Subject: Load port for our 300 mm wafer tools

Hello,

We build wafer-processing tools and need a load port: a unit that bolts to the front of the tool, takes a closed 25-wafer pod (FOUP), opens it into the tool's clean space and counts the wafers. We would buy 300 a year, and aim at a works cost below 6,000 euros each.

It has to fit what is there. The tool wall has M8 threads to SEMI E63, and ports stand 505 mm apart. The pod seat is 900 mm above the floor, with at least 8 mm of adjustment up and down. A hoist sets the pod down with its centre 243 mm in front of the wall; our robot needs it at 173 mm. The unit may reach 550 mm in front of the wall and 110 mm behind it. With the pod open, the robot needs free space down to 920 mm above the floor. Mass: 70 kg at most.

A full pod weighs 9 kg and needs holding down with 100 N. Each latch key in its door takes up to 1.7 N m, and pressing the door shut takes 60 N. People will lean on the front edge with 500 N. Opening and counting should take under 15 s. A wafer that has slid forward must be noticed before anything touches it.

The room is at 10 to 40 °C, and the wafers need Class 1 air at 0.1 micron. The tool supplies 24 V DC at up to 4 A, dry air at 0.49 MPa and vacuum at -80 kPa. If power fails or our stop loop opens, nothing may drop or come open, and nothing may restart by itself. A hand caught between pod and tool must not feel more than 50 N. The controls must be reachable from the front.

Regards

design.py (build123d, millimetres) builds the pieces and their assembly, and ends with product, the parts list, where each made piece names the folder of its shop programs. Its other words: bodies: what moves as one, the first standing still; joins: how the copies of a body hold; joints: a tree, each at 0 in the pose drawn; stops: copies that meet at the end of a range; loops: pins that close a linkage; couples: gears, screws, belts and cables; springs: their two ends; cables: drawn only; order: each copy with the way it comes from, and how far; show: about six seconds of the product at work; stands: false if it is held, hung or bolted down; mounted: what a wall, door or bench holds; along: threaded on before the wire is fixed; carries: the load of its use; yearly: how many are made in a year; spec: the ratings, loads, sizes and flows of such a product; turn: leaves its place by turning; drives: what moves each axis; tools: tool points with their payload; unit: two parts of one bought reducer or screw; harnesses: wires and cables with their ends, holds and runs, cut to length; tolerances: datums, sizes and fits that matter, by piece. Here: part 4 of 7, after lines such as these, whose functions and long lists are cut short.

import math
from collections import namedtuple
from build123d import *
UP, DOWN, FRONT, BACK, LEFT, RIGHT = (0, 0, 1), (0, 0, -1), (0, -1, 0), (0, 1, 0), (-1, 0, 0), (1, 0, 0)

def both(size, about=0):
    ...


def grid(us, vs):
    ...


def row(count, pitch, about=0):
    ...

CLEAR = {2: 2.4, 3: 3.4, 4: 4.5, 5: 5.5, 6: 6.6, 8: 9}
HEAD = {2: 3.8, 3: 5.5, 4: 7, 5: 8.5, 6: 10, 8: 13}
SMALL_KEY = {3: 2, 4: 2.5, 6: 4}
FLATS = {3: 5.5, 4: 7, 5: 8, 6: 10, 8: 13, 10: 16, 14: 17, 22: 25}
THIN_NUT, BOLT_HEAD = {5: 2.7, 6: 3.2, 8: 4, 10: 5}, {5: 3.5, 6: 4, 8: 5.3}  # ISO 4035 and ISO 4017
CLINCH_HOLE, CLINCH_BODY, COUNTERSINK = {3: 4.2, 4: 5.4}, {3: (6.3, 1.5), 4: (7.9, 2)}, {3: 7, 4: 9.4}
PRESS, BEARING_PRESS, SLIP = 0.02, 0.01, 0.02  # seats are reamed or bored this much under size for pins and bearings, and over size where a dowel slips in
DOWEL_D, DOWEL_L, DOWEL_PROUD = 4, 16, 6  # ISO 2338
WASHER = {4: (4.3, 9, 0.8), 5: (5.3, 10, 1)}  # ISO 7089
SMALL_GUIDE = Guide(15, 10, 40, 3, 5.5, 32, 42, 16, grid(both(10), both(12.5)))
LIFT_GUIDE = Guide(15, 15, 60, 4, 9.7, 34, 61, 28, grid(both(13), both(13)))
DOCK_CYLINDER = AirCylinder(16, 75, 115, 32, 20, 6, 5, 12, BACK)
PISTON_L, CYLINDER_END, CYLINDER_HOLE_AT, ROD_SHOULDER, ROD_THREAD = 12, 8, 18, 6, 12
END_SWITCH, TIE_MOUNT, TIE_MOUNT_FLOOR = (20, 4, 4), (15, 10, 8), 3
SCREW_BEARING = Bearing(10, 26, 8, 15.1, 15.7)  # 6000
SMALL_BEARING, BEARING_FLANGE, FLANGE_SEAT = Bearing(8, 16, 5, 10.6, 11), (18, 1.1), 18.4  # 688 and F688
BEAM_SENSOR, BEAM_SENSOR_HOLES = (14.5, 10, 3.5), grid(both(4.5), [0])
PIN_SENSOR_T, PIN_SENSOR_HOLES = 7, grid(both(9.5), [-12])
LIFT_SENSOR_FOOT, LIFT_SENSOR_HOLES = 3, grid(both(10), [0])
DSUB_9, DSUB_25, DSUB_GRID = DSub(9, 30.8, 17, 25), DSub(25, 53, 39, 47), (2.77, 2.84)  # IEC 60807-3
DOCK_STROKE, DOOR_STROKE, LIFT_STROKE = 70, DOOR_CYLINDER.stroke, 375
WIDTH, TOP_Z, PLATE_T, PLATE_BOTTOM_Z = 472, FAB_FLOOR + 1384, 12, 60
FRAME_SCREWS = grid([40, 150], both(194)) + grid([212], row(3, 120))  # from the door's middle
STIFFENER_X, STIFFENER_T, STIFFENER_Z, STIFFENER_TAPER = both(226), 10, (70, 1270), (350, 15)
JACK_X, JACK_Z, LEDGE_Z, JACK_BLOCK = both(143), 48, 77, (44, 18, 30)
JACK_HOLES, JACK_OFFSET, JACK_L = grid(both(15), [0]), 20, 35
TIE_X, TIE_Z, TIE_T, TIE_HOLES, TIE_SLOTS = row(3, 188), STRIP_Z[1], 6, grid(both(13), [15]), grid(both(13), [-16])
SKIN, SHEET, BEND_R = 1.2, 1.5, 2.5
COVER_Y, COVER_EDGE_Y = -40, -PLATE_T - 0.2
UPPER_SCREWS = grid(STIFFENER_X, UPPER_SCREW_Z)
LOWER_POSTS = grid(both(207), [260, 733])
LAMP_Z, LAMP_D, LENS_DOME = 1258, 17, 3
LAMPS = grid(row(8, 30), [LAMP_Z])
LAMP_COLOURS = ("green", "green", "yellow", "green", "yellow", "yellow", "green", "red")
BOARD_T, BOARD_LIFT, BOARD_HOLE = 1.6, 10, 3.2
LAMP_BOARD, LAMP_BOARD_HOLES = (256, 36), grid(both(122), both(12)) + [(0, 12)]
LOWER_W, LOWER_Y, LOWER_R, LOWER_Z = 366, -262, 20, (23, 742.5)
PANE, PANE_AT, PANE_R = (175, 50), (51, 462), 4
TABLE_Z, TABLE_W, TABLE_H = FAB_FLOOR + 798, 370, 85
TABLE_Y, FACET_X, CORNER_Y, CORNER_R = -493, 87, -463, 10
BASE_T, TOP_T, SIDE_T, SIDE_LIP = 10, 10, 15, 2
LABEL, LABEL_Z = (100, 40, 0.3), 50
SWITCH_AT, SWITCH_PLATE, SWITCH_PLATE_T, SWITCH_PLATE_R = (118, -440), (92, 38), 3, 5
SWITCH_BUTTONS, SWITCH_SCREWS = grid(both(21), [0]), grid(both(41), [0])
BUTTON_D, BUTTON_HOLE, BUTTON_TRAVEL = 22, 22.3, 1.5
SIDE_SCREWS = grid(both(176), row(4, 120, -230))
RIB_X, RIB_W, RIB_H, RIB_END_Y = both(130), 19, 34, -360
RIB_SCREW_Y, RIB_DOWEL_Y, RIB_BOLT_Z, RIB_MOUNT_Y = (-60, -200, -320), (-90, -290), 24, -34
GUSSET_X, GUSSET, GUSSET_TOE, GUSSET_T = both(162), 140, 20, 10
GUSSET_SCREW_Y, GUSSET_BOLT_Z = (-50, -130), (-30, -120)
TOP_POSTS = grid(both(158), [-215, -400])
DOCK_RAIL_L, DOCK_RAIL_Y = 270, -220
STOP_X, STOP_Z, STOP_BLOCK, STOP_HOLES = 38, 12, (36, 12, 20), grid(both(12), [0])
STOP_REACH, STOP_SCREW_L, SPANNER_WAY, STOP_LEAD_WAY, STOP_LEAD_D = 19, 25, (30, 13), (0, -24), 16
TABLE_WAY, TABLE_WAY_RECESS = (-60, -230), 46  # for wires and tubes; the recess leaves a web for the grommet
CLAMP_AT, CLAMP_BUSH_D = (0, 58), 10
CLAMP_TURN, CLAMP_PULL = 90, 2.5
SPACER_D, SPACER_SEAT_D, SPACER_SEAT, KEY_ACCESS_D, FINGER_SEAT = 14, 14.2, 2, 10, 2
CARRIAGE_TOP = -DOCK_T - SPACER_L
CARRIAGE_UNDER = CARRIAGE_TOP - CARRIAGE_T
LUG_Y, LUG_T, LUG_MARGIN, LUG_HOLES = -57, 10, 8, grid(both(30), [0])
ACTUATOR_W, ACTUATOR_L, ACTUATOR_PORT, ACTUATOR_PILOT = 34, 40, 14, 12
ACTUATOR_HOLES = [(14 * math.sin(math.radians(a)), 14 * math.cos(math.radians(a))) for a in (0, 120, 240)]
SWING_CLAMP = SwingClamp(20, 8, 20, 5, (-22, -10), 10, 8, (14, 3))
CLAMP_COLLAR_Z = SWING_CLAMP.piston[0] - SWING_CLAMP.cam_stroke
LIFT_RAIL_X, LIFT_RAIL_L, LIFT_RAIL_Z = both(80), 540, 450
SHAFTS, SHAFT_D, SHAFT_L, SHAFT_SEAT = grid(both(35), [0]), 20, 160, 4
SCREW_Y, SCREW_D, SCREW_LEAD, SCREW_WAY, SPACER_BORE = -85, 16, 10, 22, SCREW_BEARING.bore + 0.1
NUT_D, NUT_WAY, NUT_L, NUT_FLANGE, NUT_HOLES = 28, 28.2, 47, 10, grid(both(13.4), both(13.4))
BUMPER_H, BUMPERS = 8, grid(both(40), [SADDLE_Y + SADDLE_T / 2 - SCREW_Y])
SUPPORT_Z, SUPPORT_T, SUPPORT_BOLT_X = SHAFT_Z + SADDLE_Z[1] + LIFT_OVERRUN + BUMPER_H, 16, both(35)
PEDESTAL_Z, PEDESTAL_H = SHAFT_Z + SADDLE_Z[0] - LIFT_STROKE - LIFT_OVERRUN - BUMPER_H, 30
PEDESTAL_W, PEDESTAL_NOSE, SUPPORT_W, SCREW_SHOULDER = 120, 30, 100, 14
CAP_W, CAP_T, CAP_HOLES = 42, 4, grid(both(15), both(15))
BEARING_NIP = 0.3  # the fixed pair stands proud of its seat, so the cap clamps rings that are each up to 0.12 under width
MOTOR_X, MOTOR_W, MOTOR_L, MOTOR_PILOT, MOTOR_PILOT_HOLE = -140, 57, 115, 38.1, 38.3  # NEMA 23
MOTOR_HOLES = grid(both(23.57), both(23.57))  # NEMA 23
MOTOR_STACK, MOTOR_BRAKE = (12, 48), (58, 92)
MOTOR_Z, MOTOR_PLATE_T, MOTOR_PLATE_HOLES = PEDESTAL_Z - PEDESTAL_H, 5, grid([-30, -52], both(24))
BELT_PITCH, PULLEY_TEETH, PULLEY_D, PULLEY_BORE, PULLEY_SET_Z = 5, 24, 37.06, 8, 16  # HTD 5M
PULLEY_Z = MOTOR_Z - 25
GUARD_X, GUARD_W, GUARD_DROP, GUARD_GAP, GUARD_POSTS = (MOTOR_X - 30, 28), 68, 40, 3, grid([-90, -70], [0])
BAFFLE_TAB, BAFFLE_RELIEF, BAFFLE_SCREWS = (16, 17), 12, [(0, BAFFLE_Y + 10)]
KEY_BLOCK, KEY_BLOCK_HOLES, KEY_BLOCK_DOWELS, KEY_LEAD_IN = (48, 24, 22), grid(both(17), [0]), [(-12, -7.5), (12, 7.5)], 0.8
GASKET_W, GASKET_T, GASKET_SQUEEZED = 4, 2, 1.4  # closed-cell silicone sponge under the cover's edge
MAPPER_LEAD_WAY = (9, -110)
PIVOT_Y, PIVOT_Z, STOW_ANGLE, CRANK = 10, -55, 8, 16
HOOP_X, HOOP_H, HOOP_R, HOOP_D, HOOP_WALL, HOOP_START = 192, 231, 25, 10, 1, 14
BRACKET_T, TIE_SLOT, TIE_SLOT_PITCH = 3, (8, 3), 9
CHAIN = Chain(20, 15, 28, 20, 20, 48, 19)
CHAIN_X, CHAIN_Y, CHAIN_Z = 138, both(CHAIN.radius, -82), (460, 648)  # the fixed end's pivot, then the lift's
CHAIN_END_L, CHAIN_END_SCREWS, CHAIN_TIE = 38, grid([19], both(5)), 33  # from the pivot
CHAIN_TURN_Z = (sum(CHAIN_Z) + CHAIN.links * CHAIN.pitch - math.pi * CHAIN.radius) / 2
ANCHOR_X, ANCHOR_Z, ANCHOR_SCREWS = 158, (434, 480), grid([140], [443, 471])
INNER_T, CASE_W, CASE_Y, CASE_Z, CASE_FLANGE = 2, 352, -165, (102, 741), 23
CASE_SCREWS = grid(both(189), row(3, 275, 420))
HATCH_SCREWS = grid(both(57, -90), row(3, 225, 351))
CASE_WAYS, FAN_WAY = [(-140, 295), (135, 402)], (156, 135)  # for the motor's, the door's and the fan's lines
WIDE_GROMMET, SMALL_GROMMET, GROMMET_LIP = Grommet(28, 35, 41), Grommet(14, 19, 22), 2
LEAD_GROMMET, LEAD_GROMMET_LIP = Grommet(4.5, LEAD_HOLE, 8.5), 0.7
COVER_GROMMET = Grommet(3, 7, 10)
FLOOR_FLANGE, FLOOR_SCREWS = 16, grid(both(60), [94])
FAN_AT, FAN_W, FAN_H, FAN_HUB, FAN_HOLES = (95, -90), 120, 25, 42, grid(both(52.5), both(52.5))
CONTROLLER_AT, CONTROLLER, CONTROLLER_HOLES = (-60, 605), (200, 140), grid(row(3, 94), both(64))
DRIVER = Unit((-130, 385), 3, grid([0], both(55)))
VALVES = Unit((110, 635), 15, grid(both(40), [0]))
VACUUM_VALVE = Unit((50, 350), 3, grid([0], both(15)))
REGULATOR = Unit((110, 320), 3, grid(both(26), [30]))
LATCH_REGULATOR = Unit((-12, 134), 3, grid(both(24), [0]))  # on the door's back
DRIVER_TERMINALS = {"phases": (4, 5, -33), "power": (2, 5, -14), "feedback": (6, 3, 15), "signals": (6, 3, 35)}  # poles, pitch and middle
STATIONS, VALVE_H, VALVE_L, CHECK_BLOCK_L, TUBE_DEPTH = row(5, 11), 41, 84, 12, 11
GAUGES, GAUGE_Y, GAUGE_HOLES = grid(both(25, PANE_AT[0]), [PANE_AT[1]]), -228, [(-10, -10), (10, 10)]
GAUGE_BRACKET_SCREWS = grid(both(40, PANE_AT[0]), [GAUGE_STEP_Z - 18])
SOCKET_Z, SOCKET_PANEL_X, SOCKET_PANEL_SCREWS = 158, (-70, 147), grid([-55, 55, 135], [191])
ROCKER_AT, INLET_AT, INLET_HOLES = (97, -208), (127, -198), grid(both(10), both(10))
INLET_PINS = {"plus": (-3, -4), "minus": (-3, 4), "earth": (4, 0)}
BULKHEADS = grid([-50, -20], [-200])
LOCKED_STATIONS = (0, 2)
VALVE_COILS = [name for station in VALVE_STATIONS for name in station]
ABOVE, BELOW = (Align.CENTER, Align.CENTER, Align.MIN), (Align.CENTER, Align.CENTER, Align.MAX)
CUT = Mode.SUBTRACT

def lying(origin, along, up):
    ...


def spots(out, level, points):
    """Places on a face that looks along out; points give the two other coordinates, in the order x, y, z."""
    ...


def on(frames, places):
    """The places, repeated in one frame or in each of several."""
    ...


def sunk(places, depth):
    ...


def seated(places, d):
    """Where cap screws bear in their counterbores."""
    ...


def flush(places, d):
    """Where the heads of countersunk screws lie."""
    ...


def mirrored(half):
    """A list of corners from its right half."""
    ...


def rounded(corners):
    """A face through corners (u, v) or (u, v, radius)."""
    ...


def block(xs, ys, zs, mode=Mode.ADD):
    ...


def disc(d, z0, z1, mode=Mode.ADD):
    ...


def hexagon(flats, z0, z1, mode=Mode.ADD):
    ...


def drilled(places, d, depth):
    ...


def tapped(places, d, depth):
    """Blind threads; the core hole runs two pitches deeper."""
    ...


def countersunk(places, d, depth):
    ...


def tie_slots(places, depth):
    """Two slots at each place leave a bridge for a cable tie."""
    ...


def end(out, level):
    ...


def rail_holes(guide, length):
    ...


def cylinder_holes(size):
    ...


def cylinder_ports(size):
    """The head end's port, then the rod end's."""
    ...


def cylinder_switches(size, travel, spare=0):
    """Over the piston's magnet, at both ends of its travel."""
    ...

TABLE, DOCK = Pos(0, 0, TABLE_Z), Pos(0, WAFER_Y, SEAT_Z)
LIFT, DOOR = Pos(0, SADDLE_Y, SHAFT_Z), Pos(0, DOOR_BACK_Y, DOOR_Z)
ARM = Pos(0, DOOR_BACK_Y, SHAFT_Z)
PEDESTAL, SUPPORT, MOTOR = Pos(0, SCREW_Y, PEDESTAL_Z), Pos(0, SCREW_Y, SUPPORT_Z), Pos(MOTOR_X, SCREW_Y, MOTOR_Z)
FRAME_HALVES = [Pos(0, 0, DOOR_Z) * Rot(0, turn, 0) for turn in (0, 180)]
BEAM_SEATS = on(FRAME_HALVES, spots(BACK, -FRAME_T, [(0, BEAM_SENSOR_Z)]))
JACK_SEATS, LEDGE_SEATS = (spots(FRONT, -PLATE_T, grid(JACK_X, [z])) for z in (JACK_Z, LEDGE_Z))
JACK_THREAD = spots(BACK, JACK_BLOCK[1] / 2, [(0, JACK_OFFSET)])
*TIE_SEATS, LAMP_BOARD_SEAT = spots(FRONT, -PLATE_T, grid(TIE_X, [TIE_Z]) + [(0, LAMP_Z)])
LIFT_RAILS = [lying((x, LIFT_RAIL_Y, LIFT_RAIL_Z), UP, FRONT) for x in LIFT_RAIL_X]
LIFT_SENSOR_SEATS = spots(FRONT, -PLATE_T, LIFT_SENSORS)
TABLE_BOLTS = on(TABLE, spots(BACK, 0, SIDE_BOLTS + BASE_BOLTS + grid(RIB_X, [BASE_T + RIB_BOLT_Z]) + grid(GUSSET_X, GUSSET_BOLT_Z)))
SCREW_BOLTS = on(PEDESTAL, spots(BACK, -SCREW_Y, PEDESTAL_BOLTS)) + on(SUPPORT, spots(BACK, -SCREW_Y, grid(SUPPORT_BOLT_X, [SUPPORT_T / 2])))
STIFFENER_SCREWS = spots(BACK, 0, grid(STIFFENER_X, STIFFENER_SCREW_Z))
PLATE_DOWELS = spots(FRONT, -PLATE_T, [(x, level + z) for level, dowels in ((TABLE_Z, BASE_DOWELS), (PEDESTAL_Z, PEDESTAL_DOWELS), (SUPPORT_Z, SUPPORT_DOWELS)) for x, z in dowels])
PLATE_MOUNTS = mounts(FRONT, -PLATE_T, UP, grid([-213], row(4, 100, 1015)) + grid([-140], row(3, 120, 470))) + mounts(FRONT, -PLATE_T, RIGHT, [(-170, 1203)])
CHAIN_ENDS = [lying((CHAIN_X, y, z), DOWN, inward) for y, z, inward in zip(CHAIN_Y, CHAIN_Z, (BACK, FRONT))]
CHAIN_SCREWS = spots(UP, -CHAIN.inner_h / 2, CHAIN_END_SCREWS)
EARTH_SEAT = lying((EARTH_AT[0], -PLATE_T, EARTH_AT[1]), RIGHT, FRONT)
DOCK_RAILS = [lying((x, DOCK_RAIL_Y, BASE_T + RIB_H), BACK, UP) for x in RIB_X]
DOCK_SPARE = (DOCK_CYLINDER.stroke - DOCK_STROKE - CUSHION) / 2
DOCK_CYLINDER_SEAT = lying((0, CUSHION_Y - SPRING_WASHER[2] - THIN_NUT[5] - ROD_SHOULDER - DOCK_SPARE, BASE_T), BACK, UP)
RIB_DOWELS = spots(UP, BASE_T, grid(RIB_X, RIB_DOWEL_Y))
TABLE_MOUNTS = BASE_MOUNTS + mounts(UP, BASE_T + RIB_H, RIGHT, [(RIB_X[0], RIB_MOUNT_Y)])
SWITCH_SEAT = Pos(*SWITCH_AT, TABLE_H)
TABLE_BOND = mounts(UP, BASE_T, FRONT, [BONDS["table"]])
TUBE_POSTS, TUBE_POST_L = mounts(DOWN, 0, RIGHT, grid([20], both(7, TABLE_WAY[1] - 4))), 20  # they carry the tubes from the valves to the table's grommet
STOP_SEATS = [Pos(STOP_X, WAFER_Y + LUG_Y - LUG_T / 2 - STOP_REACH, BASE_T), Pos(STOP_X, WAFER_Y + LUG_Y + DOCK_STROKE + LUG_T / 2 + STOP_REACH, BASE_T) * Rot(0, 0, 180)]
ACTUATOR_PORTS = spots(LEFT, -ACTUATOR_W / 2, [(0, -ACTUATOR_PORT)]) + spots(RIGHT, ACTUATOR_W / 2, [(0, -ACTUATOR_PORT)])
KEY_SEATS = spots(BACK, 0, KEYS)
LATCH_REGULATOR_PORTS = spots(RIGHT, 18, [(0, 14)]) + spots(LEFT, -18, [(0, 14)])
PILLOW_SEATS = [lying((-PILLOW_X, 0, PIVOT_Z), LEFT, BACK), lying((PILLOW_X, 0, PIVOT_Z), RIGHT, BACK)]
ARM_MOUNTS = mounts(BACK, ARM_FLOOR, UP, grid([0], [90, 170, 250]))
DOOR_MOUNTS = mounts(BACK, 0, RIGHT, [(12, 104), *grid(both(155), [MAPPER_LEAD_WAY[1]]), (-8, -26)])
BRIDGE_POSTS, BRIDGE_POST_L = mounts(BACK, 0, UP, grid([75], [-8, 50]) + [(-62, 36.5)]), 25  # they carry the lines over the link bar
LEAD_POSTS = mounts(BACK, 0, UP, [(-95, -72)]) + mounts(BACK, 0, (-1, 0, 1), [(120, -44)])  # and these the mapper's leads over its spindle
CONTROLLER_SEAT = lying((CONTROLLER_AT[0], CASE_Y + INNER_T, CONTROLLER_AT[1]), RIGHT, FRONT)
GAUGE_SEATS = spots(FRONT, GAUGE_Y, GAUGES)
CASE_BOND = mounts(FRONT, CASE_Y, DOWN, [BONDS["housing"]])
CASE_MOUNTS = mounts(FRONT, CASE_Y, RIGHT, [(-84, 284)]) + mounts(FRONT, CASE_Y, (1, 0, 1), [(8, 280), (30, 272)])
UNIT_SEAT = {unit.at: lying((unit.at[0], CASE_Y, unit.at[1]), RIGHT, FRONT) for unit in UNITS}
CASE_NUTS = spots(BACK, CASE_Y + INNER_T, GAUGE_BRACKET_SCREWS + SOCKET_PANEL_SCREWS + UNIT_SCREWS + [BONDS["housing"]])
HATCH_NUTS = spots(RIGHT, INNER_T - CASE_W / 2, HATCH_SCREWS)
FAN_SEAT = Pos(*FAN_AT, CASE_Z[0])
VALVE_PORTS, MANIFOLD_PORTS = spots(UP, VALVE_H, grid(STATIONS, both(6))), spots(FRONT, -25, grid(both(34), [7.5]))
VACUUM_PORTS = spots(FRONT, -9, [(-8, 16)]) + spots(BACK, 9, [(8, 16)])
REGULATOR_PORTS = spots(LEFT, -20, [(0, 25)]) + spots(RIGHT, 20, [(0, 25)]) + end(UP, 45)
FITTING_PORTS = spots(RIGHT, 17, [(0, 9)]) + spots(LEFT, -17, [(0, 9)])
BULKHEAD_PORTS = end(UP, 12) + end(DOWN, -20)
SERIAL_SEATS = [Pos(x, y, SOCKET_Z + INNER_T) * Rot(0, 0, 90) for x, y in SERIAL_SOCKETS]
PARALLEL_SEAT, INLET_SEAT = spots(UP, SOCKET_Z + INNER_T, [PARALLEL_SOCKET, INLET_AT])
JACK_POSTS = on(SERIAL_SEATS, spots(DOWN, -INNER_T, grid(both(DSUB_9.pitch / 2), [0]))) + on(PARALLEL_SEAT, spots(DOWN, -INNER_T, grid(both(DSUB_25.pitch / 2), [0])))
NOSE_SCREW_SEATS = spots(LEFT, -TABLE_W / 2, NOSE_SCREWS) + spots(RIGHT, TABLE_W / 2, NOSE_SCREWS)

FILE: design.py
def make_countersunk_screw(d, length):
    with BuildPart() as part:
        Cone(d / 2, 1.12 * d, 0.62 * d, align=BELOW)
        disc(d, -length, -0.5 * d)
        hexagon(SMALL_KEY[d], -0.45 * d, 0, CUT)
    return part.part


def make_hex_bolt(d, length):
    with BuildPart() as part:
        hexagon(FLATS[d], 0, BOLT_HEAD[d])
        disc(d, -length, 0)
    return part.part


def make_set_screw(d, length):
    with BuildPart() as part:
        disc(d, -length, 0)
        hexagon(d / 2, -d / 2, 0, CUT)
    return part.part


def make_nut(d, height):
    with BuildPart() as part:
        hexagon(FLATS[d], 0, height)
        disc(d, 0, height, CUT)
    return part.part


def make_thin_nut(d):
    return make_nut(d, THIN_NUT[d])


def make_dowel(d, length):
    with BuildPart() as part:
        disc(d, 0, length)
        chamfer(part.edges().filter_by(GeomType.CIRCLE), 0.3)
    return part.part


def make_ring(bore, outside, width):
    with BuildPart() as part:
        disc(outside, 0, width)
        disc(bore, 0, width, CUT)
    return part.part


def make_inner_ring(size):
    return make_ring(size.bore, size.inner_land, size.width)


def make_outer_ring(size):
    return make_ring(size.outer_land, size.outside, size.width)


def make_flanged_ring():
    with BuildPart() as part:
        disc(SMALL_BEARING.outside, 0, SMALL_BEARING.width)
        disc(BEARING_FLANGE[0], 0, BEARING_FLANGE[1])
        disc(SMALL_BEARING.outer_land, 0, SMALL_BEARING.width, CUT)
    return part.part


def make_standoff(d, length):
    with BuildPart() as part:
        hexagon(FLATS[d], 0, length)
        disc(d, -5, 0)
        drilled(end(UP, length), d, min(length - 1, 10))
    return part.part


def make_clinch_nut(d):
    with BuildPart() as part:
        body, height = CLINCH_BODY[d]
        disc(body, 0, height)
        disc(CLINCH_HOLE[d], -0.9, 0)
        disc(d, -0.9, height, CUT)
    return part.part


def make_tie_mount():
    with BuildPart() as part:
        height = TIE_MOUNT[2]
        Box(*TIE_MOUNT, align=ABOVE)
        disc(6.2, TIE_MOUNT_FLOOR, height, CUT)
        disc(CLEAR[3], 0, height, CUT)
        block(both(2.5), both(TIE_MOUNT[1]), (height - 3, height - 1.5), CUT)
    return part.part


def make_grommet(size):
    with BuildPart() as part:
        disc(size.rim, -INNER_T - GROMMET_LIP, GROMMET_LIP)
        disc(size.bore, -INNER_T - GROMMET_LIP, GROMMET_LIP, CUT)
        fillet(part.edges().filter_by(GeomType.CIRCLE), 1.5)
        with BuildSketch():
            Circle(size.rim)
            Circle(size.hole / 2, mode=CUT)
        extrude(amount=-INNER_T, mode=CUT)
    return part.part


def make_lead_grommet():
    with BuildPart() as part:
        outside, inside = HOOP_D / 2, HOOP_D / 2 - HOOP_WALL
        for d, cuts in ((LEAD_GROMMET.rim, [(inside, outside)]), (LEAD_GROMMET.hole, [(outside + LEAD_GROMMET_LIP, HOOP_D), (1, inside - LEAD_GROMMET_LIP)])):
            disc(d, -3.4, 2 * LEAD_GROMMET_LIP)
            with BuildSketch(Plane.YZ), Locations((0, -outside)):
                for low, high in cuts:
                    Circle(high)
                    Circle(low, mode=CUT)
            extrude(amount=d, both=True, mode=CUT)
        disc(LEAD_GROMMET.bore, *both(outside), CUT)
    return part.part


def make_cover_grommet():
    """Stands on the gasket; the cover's notch slides down its groove."""
    with BuildPart() as part:
        foot = GASKET_T - MAPPER_LEAD_WAY[0]
        for width, z in zip((COVER_GROMMET.rim, COVER_GROMMET.hole, COVER_GROMMET.rim), row(3, SHEET, -SHEET)):
            with BuildSketch(Plane.XY.offset(z)):
                Circle(width / 2)
                Rectangle(-foot, width, align=(Align.MAX, Align.CENTER))
                Circle(COVER_GROMMET.bore / 2, mode=CUT)
            extrude(amount=SHEET)
    return part.part


def make_bumper(height):
    with BuildPart() as part:
        disc(12, 0, height)
        fillet(part.edges().sort_by(Axis.Z)[-1], 2)
        disc(4, -8, 0)
    return part.part


# ================================================================ Guides and drives
def rail_section(guide, play):
    half, top = guide.rail_w / 2 + play, guide.rail_h + play
    race = guide.rail_h - 3
    return rounded(mirrored([(half, 0), (half, race - 1.5), (half - 1.5, race), (half, race + 1.5), (half, top)]))

def make_rail(guide, length):
    with BuildPart() as part:
        extrude(Plane.YZ * rail_section(guide, 0), length / 2, both=True)
        holes = spots(UP, guide.rail_h, rail_holes(guide, length))
        drilled(holes, CLEAR[guide.screw], guide.rail_h)
        drilled(holes, HEAD[guide.screw] + 0.5, guide.rail_h - guide.seat)
    return part.part


def grease_nipple(place):
    with Locations(place):
        Cylinder(2, 5, align=ABOVE)
        Cylinder(3.5, 2, align=ABOVE)
        with Locations((0, 0, 5.5)):
            Sphere(3)


def make_guide_block(guide):
    with BuildPart() as part:
        block(both(guide.block_l / 3), both(guide.block_w / 2), (4, guide.height))
        block(both(guide.block_l / 2), both(guide.block_w / 2 - 0.5), (4, guide.height - 0.5))  # end caps with wipers
        extrude(Plane.YZ * rail_section(guide, 0.03), guide.block_l, both=True, mode=CUT)
        drilled(spots(UP, guide.height, guide.holes), guide.screw, guide.screw + 2)
        if guide == LIFT_GUIDE:
            grease_nipple(lying((guide.block_l / 2, 0, guide.height - 6), BACK, RIGHT))
    return part.part


def make_air_cylinder(size):
    with BuildPart() as part:
        block((-size.length, 0), both(size.width / 2), (0, size.height))
        chamfer(part.edges().filter_by(Axis.X), 0.5)
        axis = [(0, size.height / 2)]
        drilled(spots(LEFT, CYLINDER_END - size.length, axis), size.bore, PISTON_L + size.stroke)
        drilled(spots(RIGHT, 0, axis), size.rod + 0.06, size.length - CYLINDER_END)
        drilled(spots(UP, size.height, cylinder_holes(size)), CLEAR[4], size.height)
        drilled(cylinder_ports(size), 5, 5)
        duct = size.bore / 2 - 1.5  # from the axis
        drilled(cylinder_ports(size), 2.5, size.width / 2 - duct + 1.5)
        drilled(spots(RIGHT, -CYLINDER_END, [(duct * size.port_side[1], size.height / 2)]), 2, size.length - 2 * CYLINDER_END)
        if size == DOCK_CYLINDER:  # the cushions' needles
            drilled(spots(UP, size.height, grid(both((size.length - CYLINDER_END) / 2, -size.length / 2), [-size.width / 4])), 4, 1)
    return part.part


def make_piston_rod(size):
    with BuildPart() as part:
        start = CYLINDER_END - size.length
        with Locations(*spots(RIGHT, start, [(0, size.height / 2)])):
            Cylinder(size.bore / 2 - 0.03, PISTON_L, align=ABOVE)
            Cylinder(size.rod / 2, ROD_SHOULDER - start, align=ABOVE)
            Cylinder(size.thread / 2, ROD_SHOULDER + ROD_THREAD - start, align=ABOVE)
    return part.part


def make_swing_clamp():
    with BuildPart() as part:
        low, high = CLAMP_COLLAR_Z - SWING_CLAMP.collar[1] - CLAMP_PULL, SWING_CLAMP.piston[1]
        Box(ACTUATOR_W, ACTUATOR_W, ACTUATOR_L, align=BELOW)
        chamfer(part.edges().filter_by(Axis.Z), 4)
        disc(ACTUATOR_PILOT - 0.05, 0, 1.5)
        disc(SWING_CLAMP.rod + 0.06, high, 1.5, CUT)
        disc(SWING_CLAMP.bore, low, high, CUT)
        drilled(spots(UP, 0, ACTUATOR_HOLES), 3, 7)
        drilled(ACTUATOR_PORTS, 5, 5)
        for side, z in ((-1, high - 1), (1, low + 1)):  # ducts to the bore's ends
            duct = side * (ACTUATOR_W / 2 - 5)
            block(both(0.8, duct), both(0.8), (-ACTUATOR_PORT, z), CUT)
            block((0, duct), both(0.8), both(0.8, z), CUT)
    return part.part


def make_actuator_shaft():
    with BuildPart() as part:
        _, rod, reach, flats, piston, cam, _, (collar_d, collar_t) = SWING_CLAMP
        disc(collar_d, CLAMP_COLLAR_Z - collar_t, CLAMP_COLLAR_Z)
        disc(cam, CLAMP_COLLAR_Z, piston[1])
        disc(rod, piston[1], reach)
        for side in both(1):
            block((side * flats / 2, side * rod), both(rod), (reach - FINGER_SEAT - 0.5, reach), CUT)
        drilled(end(UP, reach), 3, 9)
    return part.part


def make_clamp_piston():
    with BuildPart() as part:
        disc(SWING_CLAMP.bore - 0.06, *SWING_CLAMP.piston)
        disc(SWING_CLAMP.cam + 0.06, *SWING_CLAMP.piston, CUT)
    return part.part


def make_fitting(ways):
    """M5 push-in elbow or tee for 4 mm tube; the tubes leave along x."""
    with BuildPart() as part:
        disc(5, -3.5, 0)
        hexagon(8, 0, 4)
        disc(9, 4, 14)
        with Locations(*FITTING_PORTS[:ways]):
            Cylinder(4, 17, align=BELOW)
        drilled(FITTING_PORTS[:ways], 4, TUBE_DEPTH)
        drilled(FITTING_PORTS[:ways], 2, 17)
        disc(2.5, -3.5, 11, CUT)
    return part.part


def make_dual_throttle():
    """An elbow with two needles: one meters the air in, the other out."""
    with BuildPart() as part:
        add(make_fitting(1))
        with Locations((0, 0, 12), (9, 0, 12)):
            Cylinder(2.5, 7, align=ABOVE)
    return part.part


def make_breather():
    with BuildPart() as part:
        disc(5, -3.5, 0)
        hexagon(8, 0, 3.5)
        disc(2.5, -3.5, 1.5, CUT)
        disc(6, 3, 3.5, CUT)
    return part.part


def make_stem_fitting(tube, d, length):
    """A plug or a silencer that is pushed in like a tube."""
    with BuildPart() as part:
        disc(d, 0, length)
        fillet(part.edges().sort_by(Axis.Z)[-1], 1)
        disc(tube, -TUBE_DEPTH, 0)
    return part.part


def make_ball_screw():
    with BuildPart() as part:
        top, tail = SUPPORT_Z - PEDESTAL_Z, PULLEY_Z - PEDESTAL_Z
        disc(SCREW_D, 6, top - 3)
        disc(SCREW_SHOULDER, 0, top)
        disc(SCREW_BEARING.bore, -PEDESTAL_H - 6, 0)
        disc(SCREW_BEARING.bore + BEARING_PRESS, top, top + SCREW_BEARING.width + 2)
        disc(PULLEY_BORE, tail, 0)
        block(both(4), (-5, -3.5), (tail, tail + 18.5), CUT)
    return part.part


def make_ball_nut():
    with BuildPart() as part:
        with BuildSketch():
            Circle(24)
            Rectangle(40, 50, mode=Mode.INTERSECT)
        extrude(amount=-NUT_FLANGE)
        disc(NUT_D, 0, NUT_L)
        disc(SCREW_D + 0.1, -NUT_FLANGE, NUT_L, CUT)
        drilled(spots(UP, 0, NUT_HOLES), CLEAR[5], NUT_FLANGE)
        grease_nipple(lying((0, -23.5, -NUT_FLANGE / 2), RIGHT, FRONT))
    return part.part


def make_guide_shaft():
    with BuildPart() as part:
        disc(SHAFT_D, 0, SHAFT_L)
        chamfer(part.edges().filter_by(GeomType.CIRCLE), 0.5)
        tapped(end(DOWN, 0), 8, 16)
    return part.part


def make_motor():
    with BuildPart() as part:
        for heights in ((0, MOTOR_STACK[0]), (MOTOR_STACK[1], MOTOR_BRAKE[0]), (MOTOR_BRAKE[1], MOTOR_L)):  # end bells and encoder
            block(both(MOTOR_W / 2), both(MOTOR_W / 2), heights)
        chamfer(part.edges().filter_by(Axis.Z), 3)
        with BuildSketch(Plane.XY.offset(MOTOR_STACK[0])) as laminations:
            Rectangle(MOTOR_W - 1, MOTOR_W - 1)
            chamfer(laminations.vertices(), 8)
        extrude(amount=MOTOR_STACK[1] - MOTOR_STACK[0])
        disc(MOTOR_W - 2, *MOTOR_BRAKE)
        disc(MOTOR_PILOT, -1.6, 0)
        disc(PULLEY_BORE + 0.06, -1.6, 10, CUT)
        disc(30.06, 9.97, 50.03, CUT)
        drilled(spots(DOWN, 0, MOTOR_HOLES), 4, 9)
    return part.part


def make_motor_shaft():
    with BuildPart() as part:
        disc(30, 10, 50)
        disc(PULLEY_BORE, -24, 10)
        block(both(4), (-5, -3.5), (-24, -4), CUT)
    return part.part


def make_pulley():
    with BuildPart() as part:
        with BuildSketch(Plane.XY.offset(1)):
            Circle(PULLEY_D / 2)
            with PolarLocations(PULLEY_D / 2 - 0.6, PULLEY_TEETH):
                Circle(1.55, mode=CUT)
        extrude(amount=11)
        disc(42, 0, 1)
        disc(42, 12, 13)
        disc(22, 13, 19)
        disc(PULLEY_BORE, 0, 19, CUT)
        drilled(spots(FRONT, -11, [(0, PULLEY_SET_Z)]), 4, 11)
    return part.part


def make_belt():
    with BuildPart() as part:
        with BuildSketch():
            SlotCenterToCenter(-MOTOR_X, PULLEY_D + 3.4)
            SlotCenterToCenter(-MOTOR_X, PULLEY_D, mode=CUT)
            with GridLocations(BELT_PITCH, PULLEY_D - 1.2, -MOTOR_X // BELT_PITCH - 4, 2):
                Circle(1.45)
        extrude(amount=9)
    return part.part


def chain_links():
    """The middle of each link, in y and z: up from the fixed end, over the bend and down to the lift."""
    with BuildLine() as path:
        strand = Line((CHAIN_Y[0], CHAIN_Z[0]), (CHAIN_Y[0], CHAIN_TURN_Z))
        bend = JernArc(strand @ 1, strand % 1, CHAIN.radius, -180)
        Line(bend @ 1, (CHAIN_Y[1], CHAIN_Z[1]))
    pivots = [path.wire() @ (k / CHAIN.links) for k in range(CHAIN.links + 1)]
    return [lying((a + b) / 2, b - a, UP) for a, b in zip(pivots, pivots[1:])]


def make_energy_chain():
    links, cheek, bar = chain_links(), (CHAIN.width - CHAIN.inner_w) / 4, (CHAIN.height - CHAIN.inner_h) / 2
    with BuildPart() as part:
        for layer in (0, 1):  # inner and outer links in turn
            inside = CHAIN.inner_w / 2 + layer * cheek
            with BuildSketch(Plane.YZ.offset(inside), Plane.YZ.offset(-inside - cheek)):
                with Locations(*links[layer::2]):
                    RectangleRounded(2 * CHAIN.pitch - 3, CHAIN.height, 8)
            extrude(amount=cheek)
            with BuildSketch(Plane.YZ):
                with Locations(*links[layer::2]), GridLocations(0, CHAIN.height - bar, 1, 2):
                    Rectangle(8, bar)
            extrude(amount=inside, both=True)
    return part.part


def make_chain_end():
    with BuildPart() as part:
        half, inside = CHAIN.height / 2, (CHAIN.width + CHAIN.inner_w) / 4
        with BuildSketch(Plane.XZ):
            add(rounded([(-8, -half, 7), (CHAIN_END_L, -half), (CHAIN_END_L, -CHAIN.inner_h / 2), (CHAIN_TIE - 5, -CHAIN.inner_h / 2), (half, half), (-8, half, 7)]))
        extrude(amount=CHAIN.width / 2, both=True)
        block((-half, CHAIN_END_L), both(inside + 0.1), (-CHAIN.inner_h / 2, half), CUT)
        block(both(half), both(inside + 0.1), both(half), CUT)
        tie_slots(spots(UP, 0, [(CHAIN_TIE, 0)]), half)
        countersunk(CHAIN_SCREWS, 3, half)
    return part.part


# ================================================================ Sensors, switches and controls
def make_beam_sensor():
    """One head of a through-beam pair; it looks along y."""
    with BuildPart() as part:
        Box(*BEAM_SENSOR, align=ABOVE)
        drilled(spots(UP, BEAM_SENSOR[2], BEAM_SENSOR_HOLES), 2.2, BEAM_SENSOR[2])
        drilled(spots(BACK, BEAM_SENSOR[1] / 2, [(0, BEAM_SENSOR[2] / 2)]), 1.5, 0.3)
    return part.part


def make_pin_sensor():
    with BuildPart() as part:
        block(both(6.5), (-19, 3), (0, PIN_SENSOR_T))
        block(both(13), (-15.5, -8.5), (0, PIN_SENSOR_T))
        block(both(2.5), (-6, 3), (0, PIN_SENSOR_T), CUT)
        drilled(spots(UP, PIN_SENSOR_T, PIN_SENSOR_HOLES), 3.2, PIN_SENSOR_T)
    return part.part


def make_lift_sensor():
    with BuildPart() as part:
        block(both(13.5), both(3.5), (0, LIFT_SENSOR_FOOT))
        block(both(6.5), both(3.5), (0, 16))
        block(both(2.5), both(3.5), (7, 16), CUT)
        drilled(spots(UP, LIFT_SENSOR_FOOT, LIFT_SENSOR_HOLES), 3.2, LIFT_SENSOR_FOOT)
    return part.part


def make_end_switch():
    with BuildPart() as part:
        Box(*END_SWITCH, align=ABOVE)
        chamfer(part.edges().filter_by(Axis.X).group_by(Axis.Z)[-1], 0.8)
    return part.part


def make_button_body():
    with BuildPart() as part:
        disc(25, 0, 2)
        chamfer(part.edges().sort_by(Axis.Z)[-1], 1)
        disc(BUTTON_D, -18, 0)
        disc(18, -32, -18)
        disc(18.1, -4, 2, CUT)
        disc(19.6, -5 - BUTTON_TRAVEL, -4, CUT)
    return part.part


def make_button_cap():
    with BuildPart() as part:
        disc(18, -4, 2.5)
        fillet(part.edges().sort_by(Axis.Z)[-1], 0.5)
        disc(19.5, -5, -4)
    return part.part


def make_motor_driver():
    with BuildPart() as part:
        Box(75, 118, DRIVER.foot, align=ABOVE)
        Box(75, 100, 34, align=ABOVE)
        block((37.5, 47), (-45, -5), (10, 24))  # power terminals
        block((37.5, 47), (5, 45), (10, 24))  # signal terminals
        for poles, pitch, middle in DRIVER_TERMINALS.values():
            drilled(spots(UP, 24, grid([42], row(poles, pitch, middle))), 0.7 * pitch, 2)
        with Locations((-37.5, 0, 18.5)), Locations(*[(0, 0, z) for z in row(5, 5.5)]):  # heat sink
            Box(28, 100, 3.5, mode=CUT)
        drilled(spots(UP, DRIVER.foot, DRIVER.holes), CLEAR[4], DRIVER.foot)
    return part.part


def make_valve_manifold():
    with BuildPart() as part:
        Box(92, 50, VALVES.foot, align=ABOVE)
        with Locations(*spots(UP, VALVE_H, grid(STATIONS, [0]))):
            Box(10, VALVE_L, VALVE_H - VALVES.foot, align=BELOW)
        block(both(46), (22, VALVE_L / 2), (VALVE_H - 6, VALVE_H), CUT)  # pilot solenoids
        block(both(46), (-VALVE_L / 2, -32), (VALVE_H - 3, VALVE_H), CUT)  # end caps
        with Locations(*[(STATIONS[k], -VALVE_L / 2 - CHECK_BLOCK_L / 2, VALVE_H - 3) for k in LOCKED_STATIONS]):  # pilot check blocks and their release buttons
            Box(10, CHECK_BLOCK_L, VALVE_H - 3 - VALVES.foot, align=BELOW)
            Cylinder(2, 2, align=ABOVE)
        drilled(spots(UP, VALVE_H, grid(STATIONS, [14, 19])[:len(VALVE_COILS)]), 3.5, 1)  # manual overrides
        drilled(VALVE_PORTS, 4, TUBE_DEPTH)
        drilled(MANIFOLD_PORTS, 6, TUBE_DEPTH)
        drilled(spots(UP, VALVES.foot, VALVES.holes), CLEAR[4], VALVES.foot)
    return part.part


def make_vacuum_valve():
    with BuildPart() as part:
        Box(20, 40, VACUUM_VALVE.foot, align=ABOVE)
        Box(52, 18, 28, align=ABOVE)
        drilled(VACUUM_PORTS[:1], 6, TUBE_DEPTH)
        drilled(VACUUM_PORTS[1:], 4, TUBE_DEPTH)
        drilled(spots(UP, VACUUM_VALVE.foot, VACUUM_VALVE.holes), CLEAR[4], VACUUM_VALVE.foot)
    return part.part


def make_regulator():
    with BuildPart() as part:
        block(both(32), (0, 36), (0, REGULATOR.foot))
        block(both(20), both(18), (REGULATOR.foot, 45))
        with Locations(*spots(BACK, 18, [(0, 25)])):  # knob
            Cylinder(11, 14, align=ABOVE)
            with Locations((0, 0, 14)):
                Cylinder(14, 24, align=ABOVE)
                with PolarLocations(15, 12):
                    Cylinder(2, 24, align=ABOVE, mode=CUT)
        with Locations(*spots(FRONT, -18, [(0, 25)])):  # filter bowl and its drain
            Cylinder(17, 50, align=ABOVE)
            fillet(part.edges().sort_by(Axis.Y)[0], 10)
            Cylinder(4, 60, align=ABOVE)
        drilled(REGULATOR_PORTS[:2], 6, TUBE_DEPTH)
        drilled(REGULATOR_PORTS[:1], 4, 40)
        drilled(REGULATOR_PORTS[2:], 5, 5)
        drilled(REGULATOR_PORTS[2:], 2, 20)
        drilled(spots(UP, REGULATOR.foot, REGULATOR.holes), CLEAR[4], REGULATOR.foot)
    return part.part


def make_latch_regulator():
    with BuildPart() as part:
        Box(58, 15, LATCH_REGULATOR.foot, align=ABOVE)
        Box(36, 15, 22, align=ABOVE)
        disc(14, 22, 32)
        hexagon(10, 32, 35)  # lock nut
        disc(8, 35, 42)
        drilled(LATCH_REGULATOR_PORTS, 4, TUBE_DEPTH)
        drilled(LATCH_REGULATOR_PORTS, 2, 18)
        drilled(spots(UP, LATCH_REGULATOR.foot, LATCH_REGULATOR.holes), CLEAR[3], LATCH_REGULATOR.foot)
    return part.part


def make_pressure_switch():
    with BuildPart() as part:
        Box(30, 30, 25, align=ABOVE)
        block(both(12), (-3, 11), (24.5, 25), CUT)  # display
        with Locations((0, -9, 25)), GridLocations(8, 0, 3, 1):  # keys
            Cylinder(2.5, 0.8, align=ABOVE)
        drilled(spots(DOWN, 0, GAUGE_HOLES), 3, 6)
        drilled(end(DOWN, 0), 5, 5)
    return part.part


def make_fan():
    with BuildPart() as part:
        with BuildSketch():
            RectangleRounded(FAN_W, FAN_W, 4)
            Circle(FAN_W / 2 - 1.5, mode=CUT)
            Circle(FAN_HUB / 2)
        extrude(amount=FAN_H)
        block(both(FAN_W / 2), both(1.5), (0, 3))
        block(both(1.5), both(FAN_W / 2), (0, 3))
        with Locations((0, 0, 14)), PolarLocations(38, 7):
            Box(38, 1, 22, rotation=(40, 0, 0))
        drilled(spots(UP, FAN_H, FAN_HOLES), CLEAR[4], FAN_H)
    return part.part


def make_dsub(size):
    with BuildPart() as part:
        Box(size.flange, 12.5, 4, align=ABOVE)
        with BuildSketch(Plane.XY.offset(10)):
            add(rounded(mirrored([(size.shell / 2 - 1.4, -4, 2), (size.shell / 2, 4, 2)])))
        extrude(amount=-16)
        for more, y in enumerate(both(DSUB_GRID[1] / 2)):
            drilled(spots(DOWN, -6, grid(row(size.pins // 2 + more, DSUB_GRID[0]), [y])), 1.2, 5)
        drilled(spots(UP, 4, grid(both(size.pitch / 2), [0])), 3, 4)
    return part.part


def make_power_inlet():
    with BuildPart() as part:
        with BuildSketch():
            RectangleRounded(27, 27, 3)
        extrude(amount=4)
        disc(17.5, -14, 14)
        disc(13, -14, -4, CUT)
        with Locations(*spots(DOWN, -4, INLET_PINS.values())):
            Cylinder(0.8, 8, align=ABOVE)
        drilled(spots(UP, 4, INLET_HOLES), 3, 4)
    return part.part


def make_rocker_switch():
    with BuildPart() as part:
        Box(21, 15, 2, align=ABOVE)
        with BuildSketch(Plane.XZ):
            Polygon((-8.3, 2), (8.3, 2), (8.3, 3.1), (-8.3, 5.1), align=None)
        extrude(amount=5, both=True)
        Box(19, 12.7, 11, align=BELOW)
        Box(7.8, 4.8, 17.1, align=BELOW)
    return part.part


def make_bulkhead_union():
    with BuildPart() as part:
        hexagon(FLATS[14], 0, 5)
        disc(12, 5, 12)
        disc(14, -20, 0)
        disc(4.5, -20, 12, CUT)
        drilled(BULKHEAD_PORTS, 6, 14)
    return part.part


# ================================================================ Every copy's place, by what it moves with
def turned(places, *angles):
    """All places turned by one angle, or each by its own."""
    return [place * Rot(0, 0, angles[k % len(angles)]) for k, place in enumerate(places)]


def cylinder_screws(size):
    return spots(UP, size.height, cylinder_holes(size))


def dowels(places):
    return sunk(places, DOWEL_L - DOWEL_PROUD)


def mount_screws(places):
    return sunk(places, -TIE_MOUNT_FLOOR)


def earth_screws(washers):
    """Each clamps a ring terminal on its washer."""
    return sunk(washers, -2 * WASHER[4][2])


def lenses(colour):
    return spots(FRONT, COVER_Y + SKIN, [at for at, own in zip(LAMPS, LAMP_COLOURS) if own == colour])


def unit_screws(unit):
    return on(UNIT_SEAT[unit.at], spots(UP, unit.foot, unit.holes))


CARRIAGE, CLAMP = DOCK * Pos(0, 0, CARRIAGE_TOP), DOCK * Pos(*CLAMP_AT)
ACTUATOR = CLAMP * Pos(0, 0, CARRIAGE_UNDER)
LUG = DOCK * Pos(0, LUG_Y, CARRIAGE_UNDER)
STOP_HEADS = on(on(TABLE, STOP_SEATS), spots(BACK, STOP_REACH - BOLT_HEAD[6], [(0, STOP_Z)]))
TUBE_TIES = on(TABLE, sunk(TUBE_POSTS, -TUBE_POST_L))
DOOR_TIES = on(ARM, ARM_MOUNTS) + on(DOOR, sunk(BRIDGE_POSTS, -BRIDGE_POST_L) + DOOR_MOUNTS + sunk(LEAD_POSTS, -BRIDGE_POST_L))
GUARD = Pos(0, SCREW_Y, MOTOR_Z - MOTOR_PLATE_T - GUARD_DROP - INNER_T)
SCREW_SEAT, TOP_BEARING = (support * Pos(0, 0, BEARING_NIP) for support in (PEDESTAL, SUPPORT))
FIXED_BEARINGS = [SCREW_SEAT * Pos(0, 0, -k * SCREW_BEARING.width) for k in (2, 1)]
REAR_KEY_BEARINGS = on(on(DOOR, KEY_SEATS), end(DOWN, KEY_BLOCK[2]))
MAPPER_BEARINGS = on(on(DOOR, PILLOW_SEATS), spots(RIGHT, 0, [(0, PIVOT_Y)]))
PULLEY_SET_SCREW = spots(FRONT, -11.5, [(0, PULLEY_SET_Z)])

ON_FRAME = {
    "Port plate": [Location()],
    "Plate dowel": dowels(PLATE_DOWELS),
    "Plate stiffener": [Pos(x, -PLATE_T, 0) for x in STIFFENER_X],
    "Stiffener screw": seated(STIFFENER_SCREWS, 4),
    "Plate mount": PLATE_MOUNTS,
    "Plate mount screw": mount_screws(PLATE_MOUNTS),
    "Earth washer": [EARTH_SEAT],
    "Earth screw": earth_screws([EARTH_SEAT]),
    "Frame half": FRAME_HALVES,
    "Frame screw": on(FRAME_HALVES, spots(BACK, 0, FRAME_SCREWS)),
    "Protrusion sensor": BEAM_SEATS,
    "Protrusion sensor screw": on(BEAM_SEATS, spots(UP, BEAM_SENSOR[2], BEAM_SENSOR_HOLES)),
    "Base strip": [Location()],
    "Ledge": LEDGE_SEATS,
    "Jack block": JACK_SEATS,
    "Jack block screw": seated(on(JACK_SEATS + LEDGE_SEATS, spots(UP, JACK_BLOCK[2], JACK_HOLES)), 5),
    "Jack screw": on(LEDGE_SEATS, spots(FRONT, -JACK_BLOCK[1] / 2 - JACK_L, [(0, JACK_OFFSET)])),
    "Jack nut": on(JACK_SEATS, JACK_THREAD),
    "Tie plate": TIE_SEATS,
    "Tie washer": on(TIE_SEATS, spots(UP, TIE_T, TIE_HOLES + TIE_SLOTS)),
    "Tie screw": on(TIE_SEATS, spots(UP, TIE_T + WASHER[5][2], TIE_HOLES + TIE_SLOTS)),
    "Lower post": spots(FRONT, -PLATE_T, LOWER_POSTS),
    "Upper cover": [Location()],
    "Cover cap": [Pos(0, 0, TOP_Z - SKIN)],
    "Window liner": [Location()],
    "Upper cover screw": spots(FRONT, COVER_Y, UPPER_SCREWS),
    "Lamp panel": spots(FRONT, COVER_Y, [(0, LAMP_Z)]),
    "Green lens": lenses("green"),
    "Yellow lens": lenses("yellow"),
    "Red lens": lenses("red"),
    "Lamp board standoff": on(LAMP_BOARD_SEAT, spots(UP, 0, LAMP_BOARD_HOLES)),
    "Lamp board": [LAMP_BOARD_SEAT * Pos(0, 0, BOARD_LIFT)],
    "Lamp board screw": on(LAMP_BOARD_SEAT, spots(UP, BOARD_LIFT + BOARD_T, LAMP_BOARD_HOLES)),
    "Lower cover": [Location()],
    "Gauge window": spots(FRONT, LOWER_Y + SKIN, [PANE_AT]),
    "Lower cover screw": spots(FRONT, COVER_Y, LOWER_POSTS),
    "Table base": [TABLE],
    "Rib dowel": on(TABLE, dowels(RIB_DOWELS)),
    "Table mount": on(TABLE, TABLE_MOUNTS),
    "Table mount screw": on(TABLE, mount_screws(TABLE_MOUNTS)),
    "Table earth washer": on(TABLE, TABLE_BOND),
    "Table earth screw": earth_screws(on(TABLE, TABLE_BOND)),
    "Table grommet": on(TABLE, spots(DOWN, 0, [TABLE_WAY])),
    "Tube standoff": on(TABLE, TUBE_POSTS),
    "Tube mount": TUBE_TIES,
    "Tube mount screw": mount_screws(TUBE_TIES),
    "Left side": [TABLE],
    "Right side": [TABLE],
    "Side screw": on(TABLE, seated(spots(DOWN, 0, SIDE_SCREWS), 4)),
    "Table rib": on(TABLE, spots(UP, BASE_T, grid(RIB_X, [0]))),
    "Rib screw": on(TABLE, seated(spots(DOWN, 0, grid(RIB_X, RIB_SCREW_Y)), 5)),
    "Gusset": on(TABLE, spots(UP, 0, grid(GUSSET_X, [0]))),
    "Gusset screw": on(TABLE, seated(spots(UP, BASE_T, grid(GUSSET_X, GUSSET_SCREW_Y)), 5)),
    "Table bolt": seated(TABLE_BOLTS, 5),
    "Table nose": [TABLE],
    "Nose screw": on(TABLE, NOSE_SCREW_SEATS),
    "Warning label": on(TABLE, spots(FRONT, TABLE_Y, [(0, LABEL_Z)])),
    "Table top": [TABLE * Pos(0, 0, TABLE_H)],
    "Top standoff": on(TABLE, spots(DOWN, TABLE_H - TOP_T, TOP_POSTS)),
    "Top screw": on(TABLE, seated(spots(DOWN, 0, TOP_POSTS), 4)),
    "Switch plate": [TABLE * SWITCH_SEAT],
    "Switch plate screw": on(TABLE * SWITCH_SEAT, flush(spots(UP, 0, SWITCH_SCREWS), 3)),
    "Button body": on(TABLE * SWITCH_SEAT, spots(UP, 0, SWITCH_BUTTONS)),
    "Button nut": on(TABLE * SWITCH_SEAT, spots(DOWN, -SWITCH_PLATE_T, SWITCH_BUTTONS)),
    "Dock rail": on(TABLE, DOCK_RAILS),
    "Dock rail screw": on(on(TABLE, DOCK_RAILS), spots(UP, SMALL_GUIDE.seat, rail_holes(SMALL_GUIDE, DOCK_RAIL_L))),
    "Dock cylinder": [TABLE * DOCK_CYLINDER_SEAT],
    "Dock switch": on(TABLE * DOCK_CYLINDER_SEAT, cylinder_switches(DOCK_CYLINDER, DOCK_STROKE, DOCK_SPARE)[:1]),
    "Dock cylinder screw": on(TABLE * DOCK_CYLINDER_SEAT, cylinder_screws(DOCK_CYLINDER)),
    "Dock throttle": turned(on(TABLE * DOCK_CYLINDER_SEAT, cylinder_ports(DOCK_CYLINDER)), 0, 180),
    "Stop block": on(TABLE, STOP_SEATS),
    "Stop block screw": on(on(TABLE, STOP_SEATS), seated(spots(UP, STOP_BLOCK[2], STOP_HOLES), 4)),
    "Stop screw": STOP_HEADS[:1],
    "Stop switch": STOP_HEADS[1:],
    "Stop nut": on(on(TABLE, STOP_SEATS), spots(BACK, STOP_BLOCK[1] / 2, [(0, STOP_Z)])),
    "Lift rail": LIFT_RAILS,
    "Lift rail screw": on(LIFT_RAILS, spots(UP, LIFT_GUIDE.seat, rail_holes(LIFT_GUIDE, LIFT_RAIL_L))),
    "Screw pedestal": [PEDESTAL],
    "Fixed bearing outer": FIXED_BEARINGS,
    "Bearing cap": [SCREW_SEAT],
    "Bearing cap screw": on(SCREW_SEAT, spots(UP, CAP_T, CAP_HOLES)),
    "Top support": [SUPPORT],
    "Top bearing outer": [TOP_BEARING],
    "Support bolt": seated(SCREW_BOLTS, 5),
    "Lower bumper": on(PEDESTAL, spots(UP, 0, BUMPERS)),
    "Upper bumper": on(SUPPORT, spots(DOWN, 0, BUMPERS)),
    "Screw baffle": [PEDESTAL],
    "Baffle screw": on(PEDESTAL, spots(UP, SHEET, BAFFLE_SCREWS)) + on(SUPPORT, spots(DOWN, -SHEET, BAFFLE_SCREWS)),
    "Motor plate": [Pos(0, SCREW_Y, MOTOR_Z)],
    "Motor plate washer": on(PEDESTAL, spots(DOWN, -PEDESTAL_H - MOTOR_PLATE_T, MOTOR_PLATE_HOLES)),
    "Motor plate screw": on(PEDESTAL, spots(DOWN, -PEDESTAL_H - MOTOR_PLATE_T - WASHER[4][2], MOTOR_PLATE_HOLES)),
    "Lift motor": [MOTOR],
    "Motor screw": on(MOTOR, spots(DOWN, -MOTOR_PLATE_T, MOTOR_HOLES)),
    "Belt": [Pos(MOTOR_X / 2, SCREW_Y, PULLEY_Z + 2)],
    "Guard standoff": on(GUARD, spots(DOWN, INNER_T + GUARD_DROP, GUARD_POSTS)),
    "Belt guard": [GUARD],
    "Guard screw": on(GUARD, spots(DOWN, 0, GUARD_POSTS)),
    "Lift sensor": LIFT_SENSOR_SEATS,
    "Lift sensor screw": on(LIFT_SENSOR_SEATS, spots(UP, LIFT_SENSOR_FOOT, LIFT_SENSOR_HOLES)),
    "Loop anchor": [Location()],
    "Anchor screw": spots(FRONT, -PLATE_T - BRACKET_T, ANCHOR_SCREWS),
    "Energy chain": [Pos(CHAIN_X, 0, 0)],

    "Fixed chain end": CHAIN_ENDS[:1],
    "Fixed end screw": on(CHAIN_ENDS[0], flush(CHAIN_SCREWS, 3)),
    "Housing floor": [Location()],
    "Floor screw": spots(FRONT, -PLATE_T - INNER_T, FLOOR_SCREWS),
    "Fan nut": on(FAN_SEAT, spots(DOWN, 0, FAN_HOLES)),
    "Fan": [FAN_SEAT * Pos(0, 0, INNER_T)],
    "Fan screw": on(FAN_SEAT, spots(UP, INNER_T + FAN_H, FAN_HOLES)),
    "Drive housing": [Location()],
    "Drive housing screw": spots(FRONT, -PLATE_T - INNER_T, CASE_SCREWS),
    "Housing nut": CASE_NUTS,
    "Housing mount nut": on(CASE_MOUNTS, end(DOWN, -INNER_T)),
    "Housing mount": CASE_MOUNTS,
    "Housing mount screw": mount_screws(CASE_MOUNTS),
    "Housing earth washer": CASE_BOND,
    "Housing earth screw": earth_screws(CASE_BOND),
    "Wide grommet": spots(FRONT, CASE_Y, CASE_WAYS),
    "Small grommet": spots(FRONT, CASE_Y, [FAN_WAY]),
    "Hatch nut": HATCH_NUTS,
    "Service hatch": [Pos(-CASE_W / 2, 0, 0)],
    "Hatch screw": spots(LEFT, -CASE_W / 2 - SHEET, HATCH_SCREWS),
    "Controller standoff": on(CONTROLLER_SEAT, spots(UP, 0, CONTROLLER_HOLES)),
    "Controller board": [CONTROLLER_SEAT * Pos(0, 0, BOARD_LIFT)],
    "Controller screw": on(CONTROLLER_SEAT, spots(UP, BOARD_LIFT + BOARD_T, CONTROLLER_HOLES)),
    "Motor driver": [UNIT_SEAT[DRIVER.at]],
    "Valve manifold": [UNIT_SEAT[VALVES.at]],
    "Silencer": on(UNIT_SEAT[VALVES.at], MANIFOLD_PORTS[:1]),
    "Port plug": on(UNIT_SEAT[VALVES.at], VALVE_PORTS[-1:]),
    "Manifold screw": unit_screws(VALVES),
    "Vacuum valve": [UNIT_SEAT[VACUUM_VALVE.at]],
    "Regulator": [UNIT_SEAT[REGULATOR.at]],
    "Regulator elbow": turned(on(UNIT_SEAT[REGULATOR.at], REGULATOR_PORTS[2:]), 135),
    "Unit screw": unit_screws(DRIVER) + unit_screws(VACUUM_VALVE) + unit_screws(REGULATOR),
    "Gauge bracket": [Location()],
    "Pressure switch": GAUGE_SEATS[:1],
    "Vacuum switch": GAUGE_SEATS[1:],
    "Gauge screw": on(GAUGE_SEATS, spots(DOWN, -INNER_T, GAUGE_HOLES)),
    "Gauge elbow": turned(on(GAUGE_SEATS[0], end(DOWN, 0)), 90),
    "Gauge tee": turned(on(GAUGE_SEATS[1], end(DOWN, 0)), 90),
    "Connector panel": [Location()],
    "Bracket screw": spots(FRONT, CASE_Y - INNER_T, GAUGE_BRACKET_SCREWS + SOCKET_PANEL_SCREWS),
    "Serial socket": SERIAL_SEATS,
    "Parallel socket": [PARALLEL_SEAT],
    "Jack post": JACK_POSTS,
    "Power inlet": [INLET_SEAT],
    "Inlet screw": on(INLET_SEAT, spots(DOWN, -INNER_T, INLET_HOLES)),
    "Power switch": turned(spots(DOWN, SOCKET_Z, [ROCKER_AT]), 90),
    "Bulkhead union": spots(DOWN, SOCKET_Z, BULKHEADS),
    "Bulkhead nut": spots(UP, SOCKET_Z + INNER_T, BULKHEADS),
}
ON_GREEN_BUTTON = {
    "Green button cap": on(TABLE * SWITCH_SEAT, spots(UP, 0, SWITCH_BUTTONS[:1])),
}
ON_RED_BUTTON = {
    "Red button cap": on(TABLE * SWITCH_SEAT, spots(UP, 0, SWITCH_BUTTONS[1:])),
}
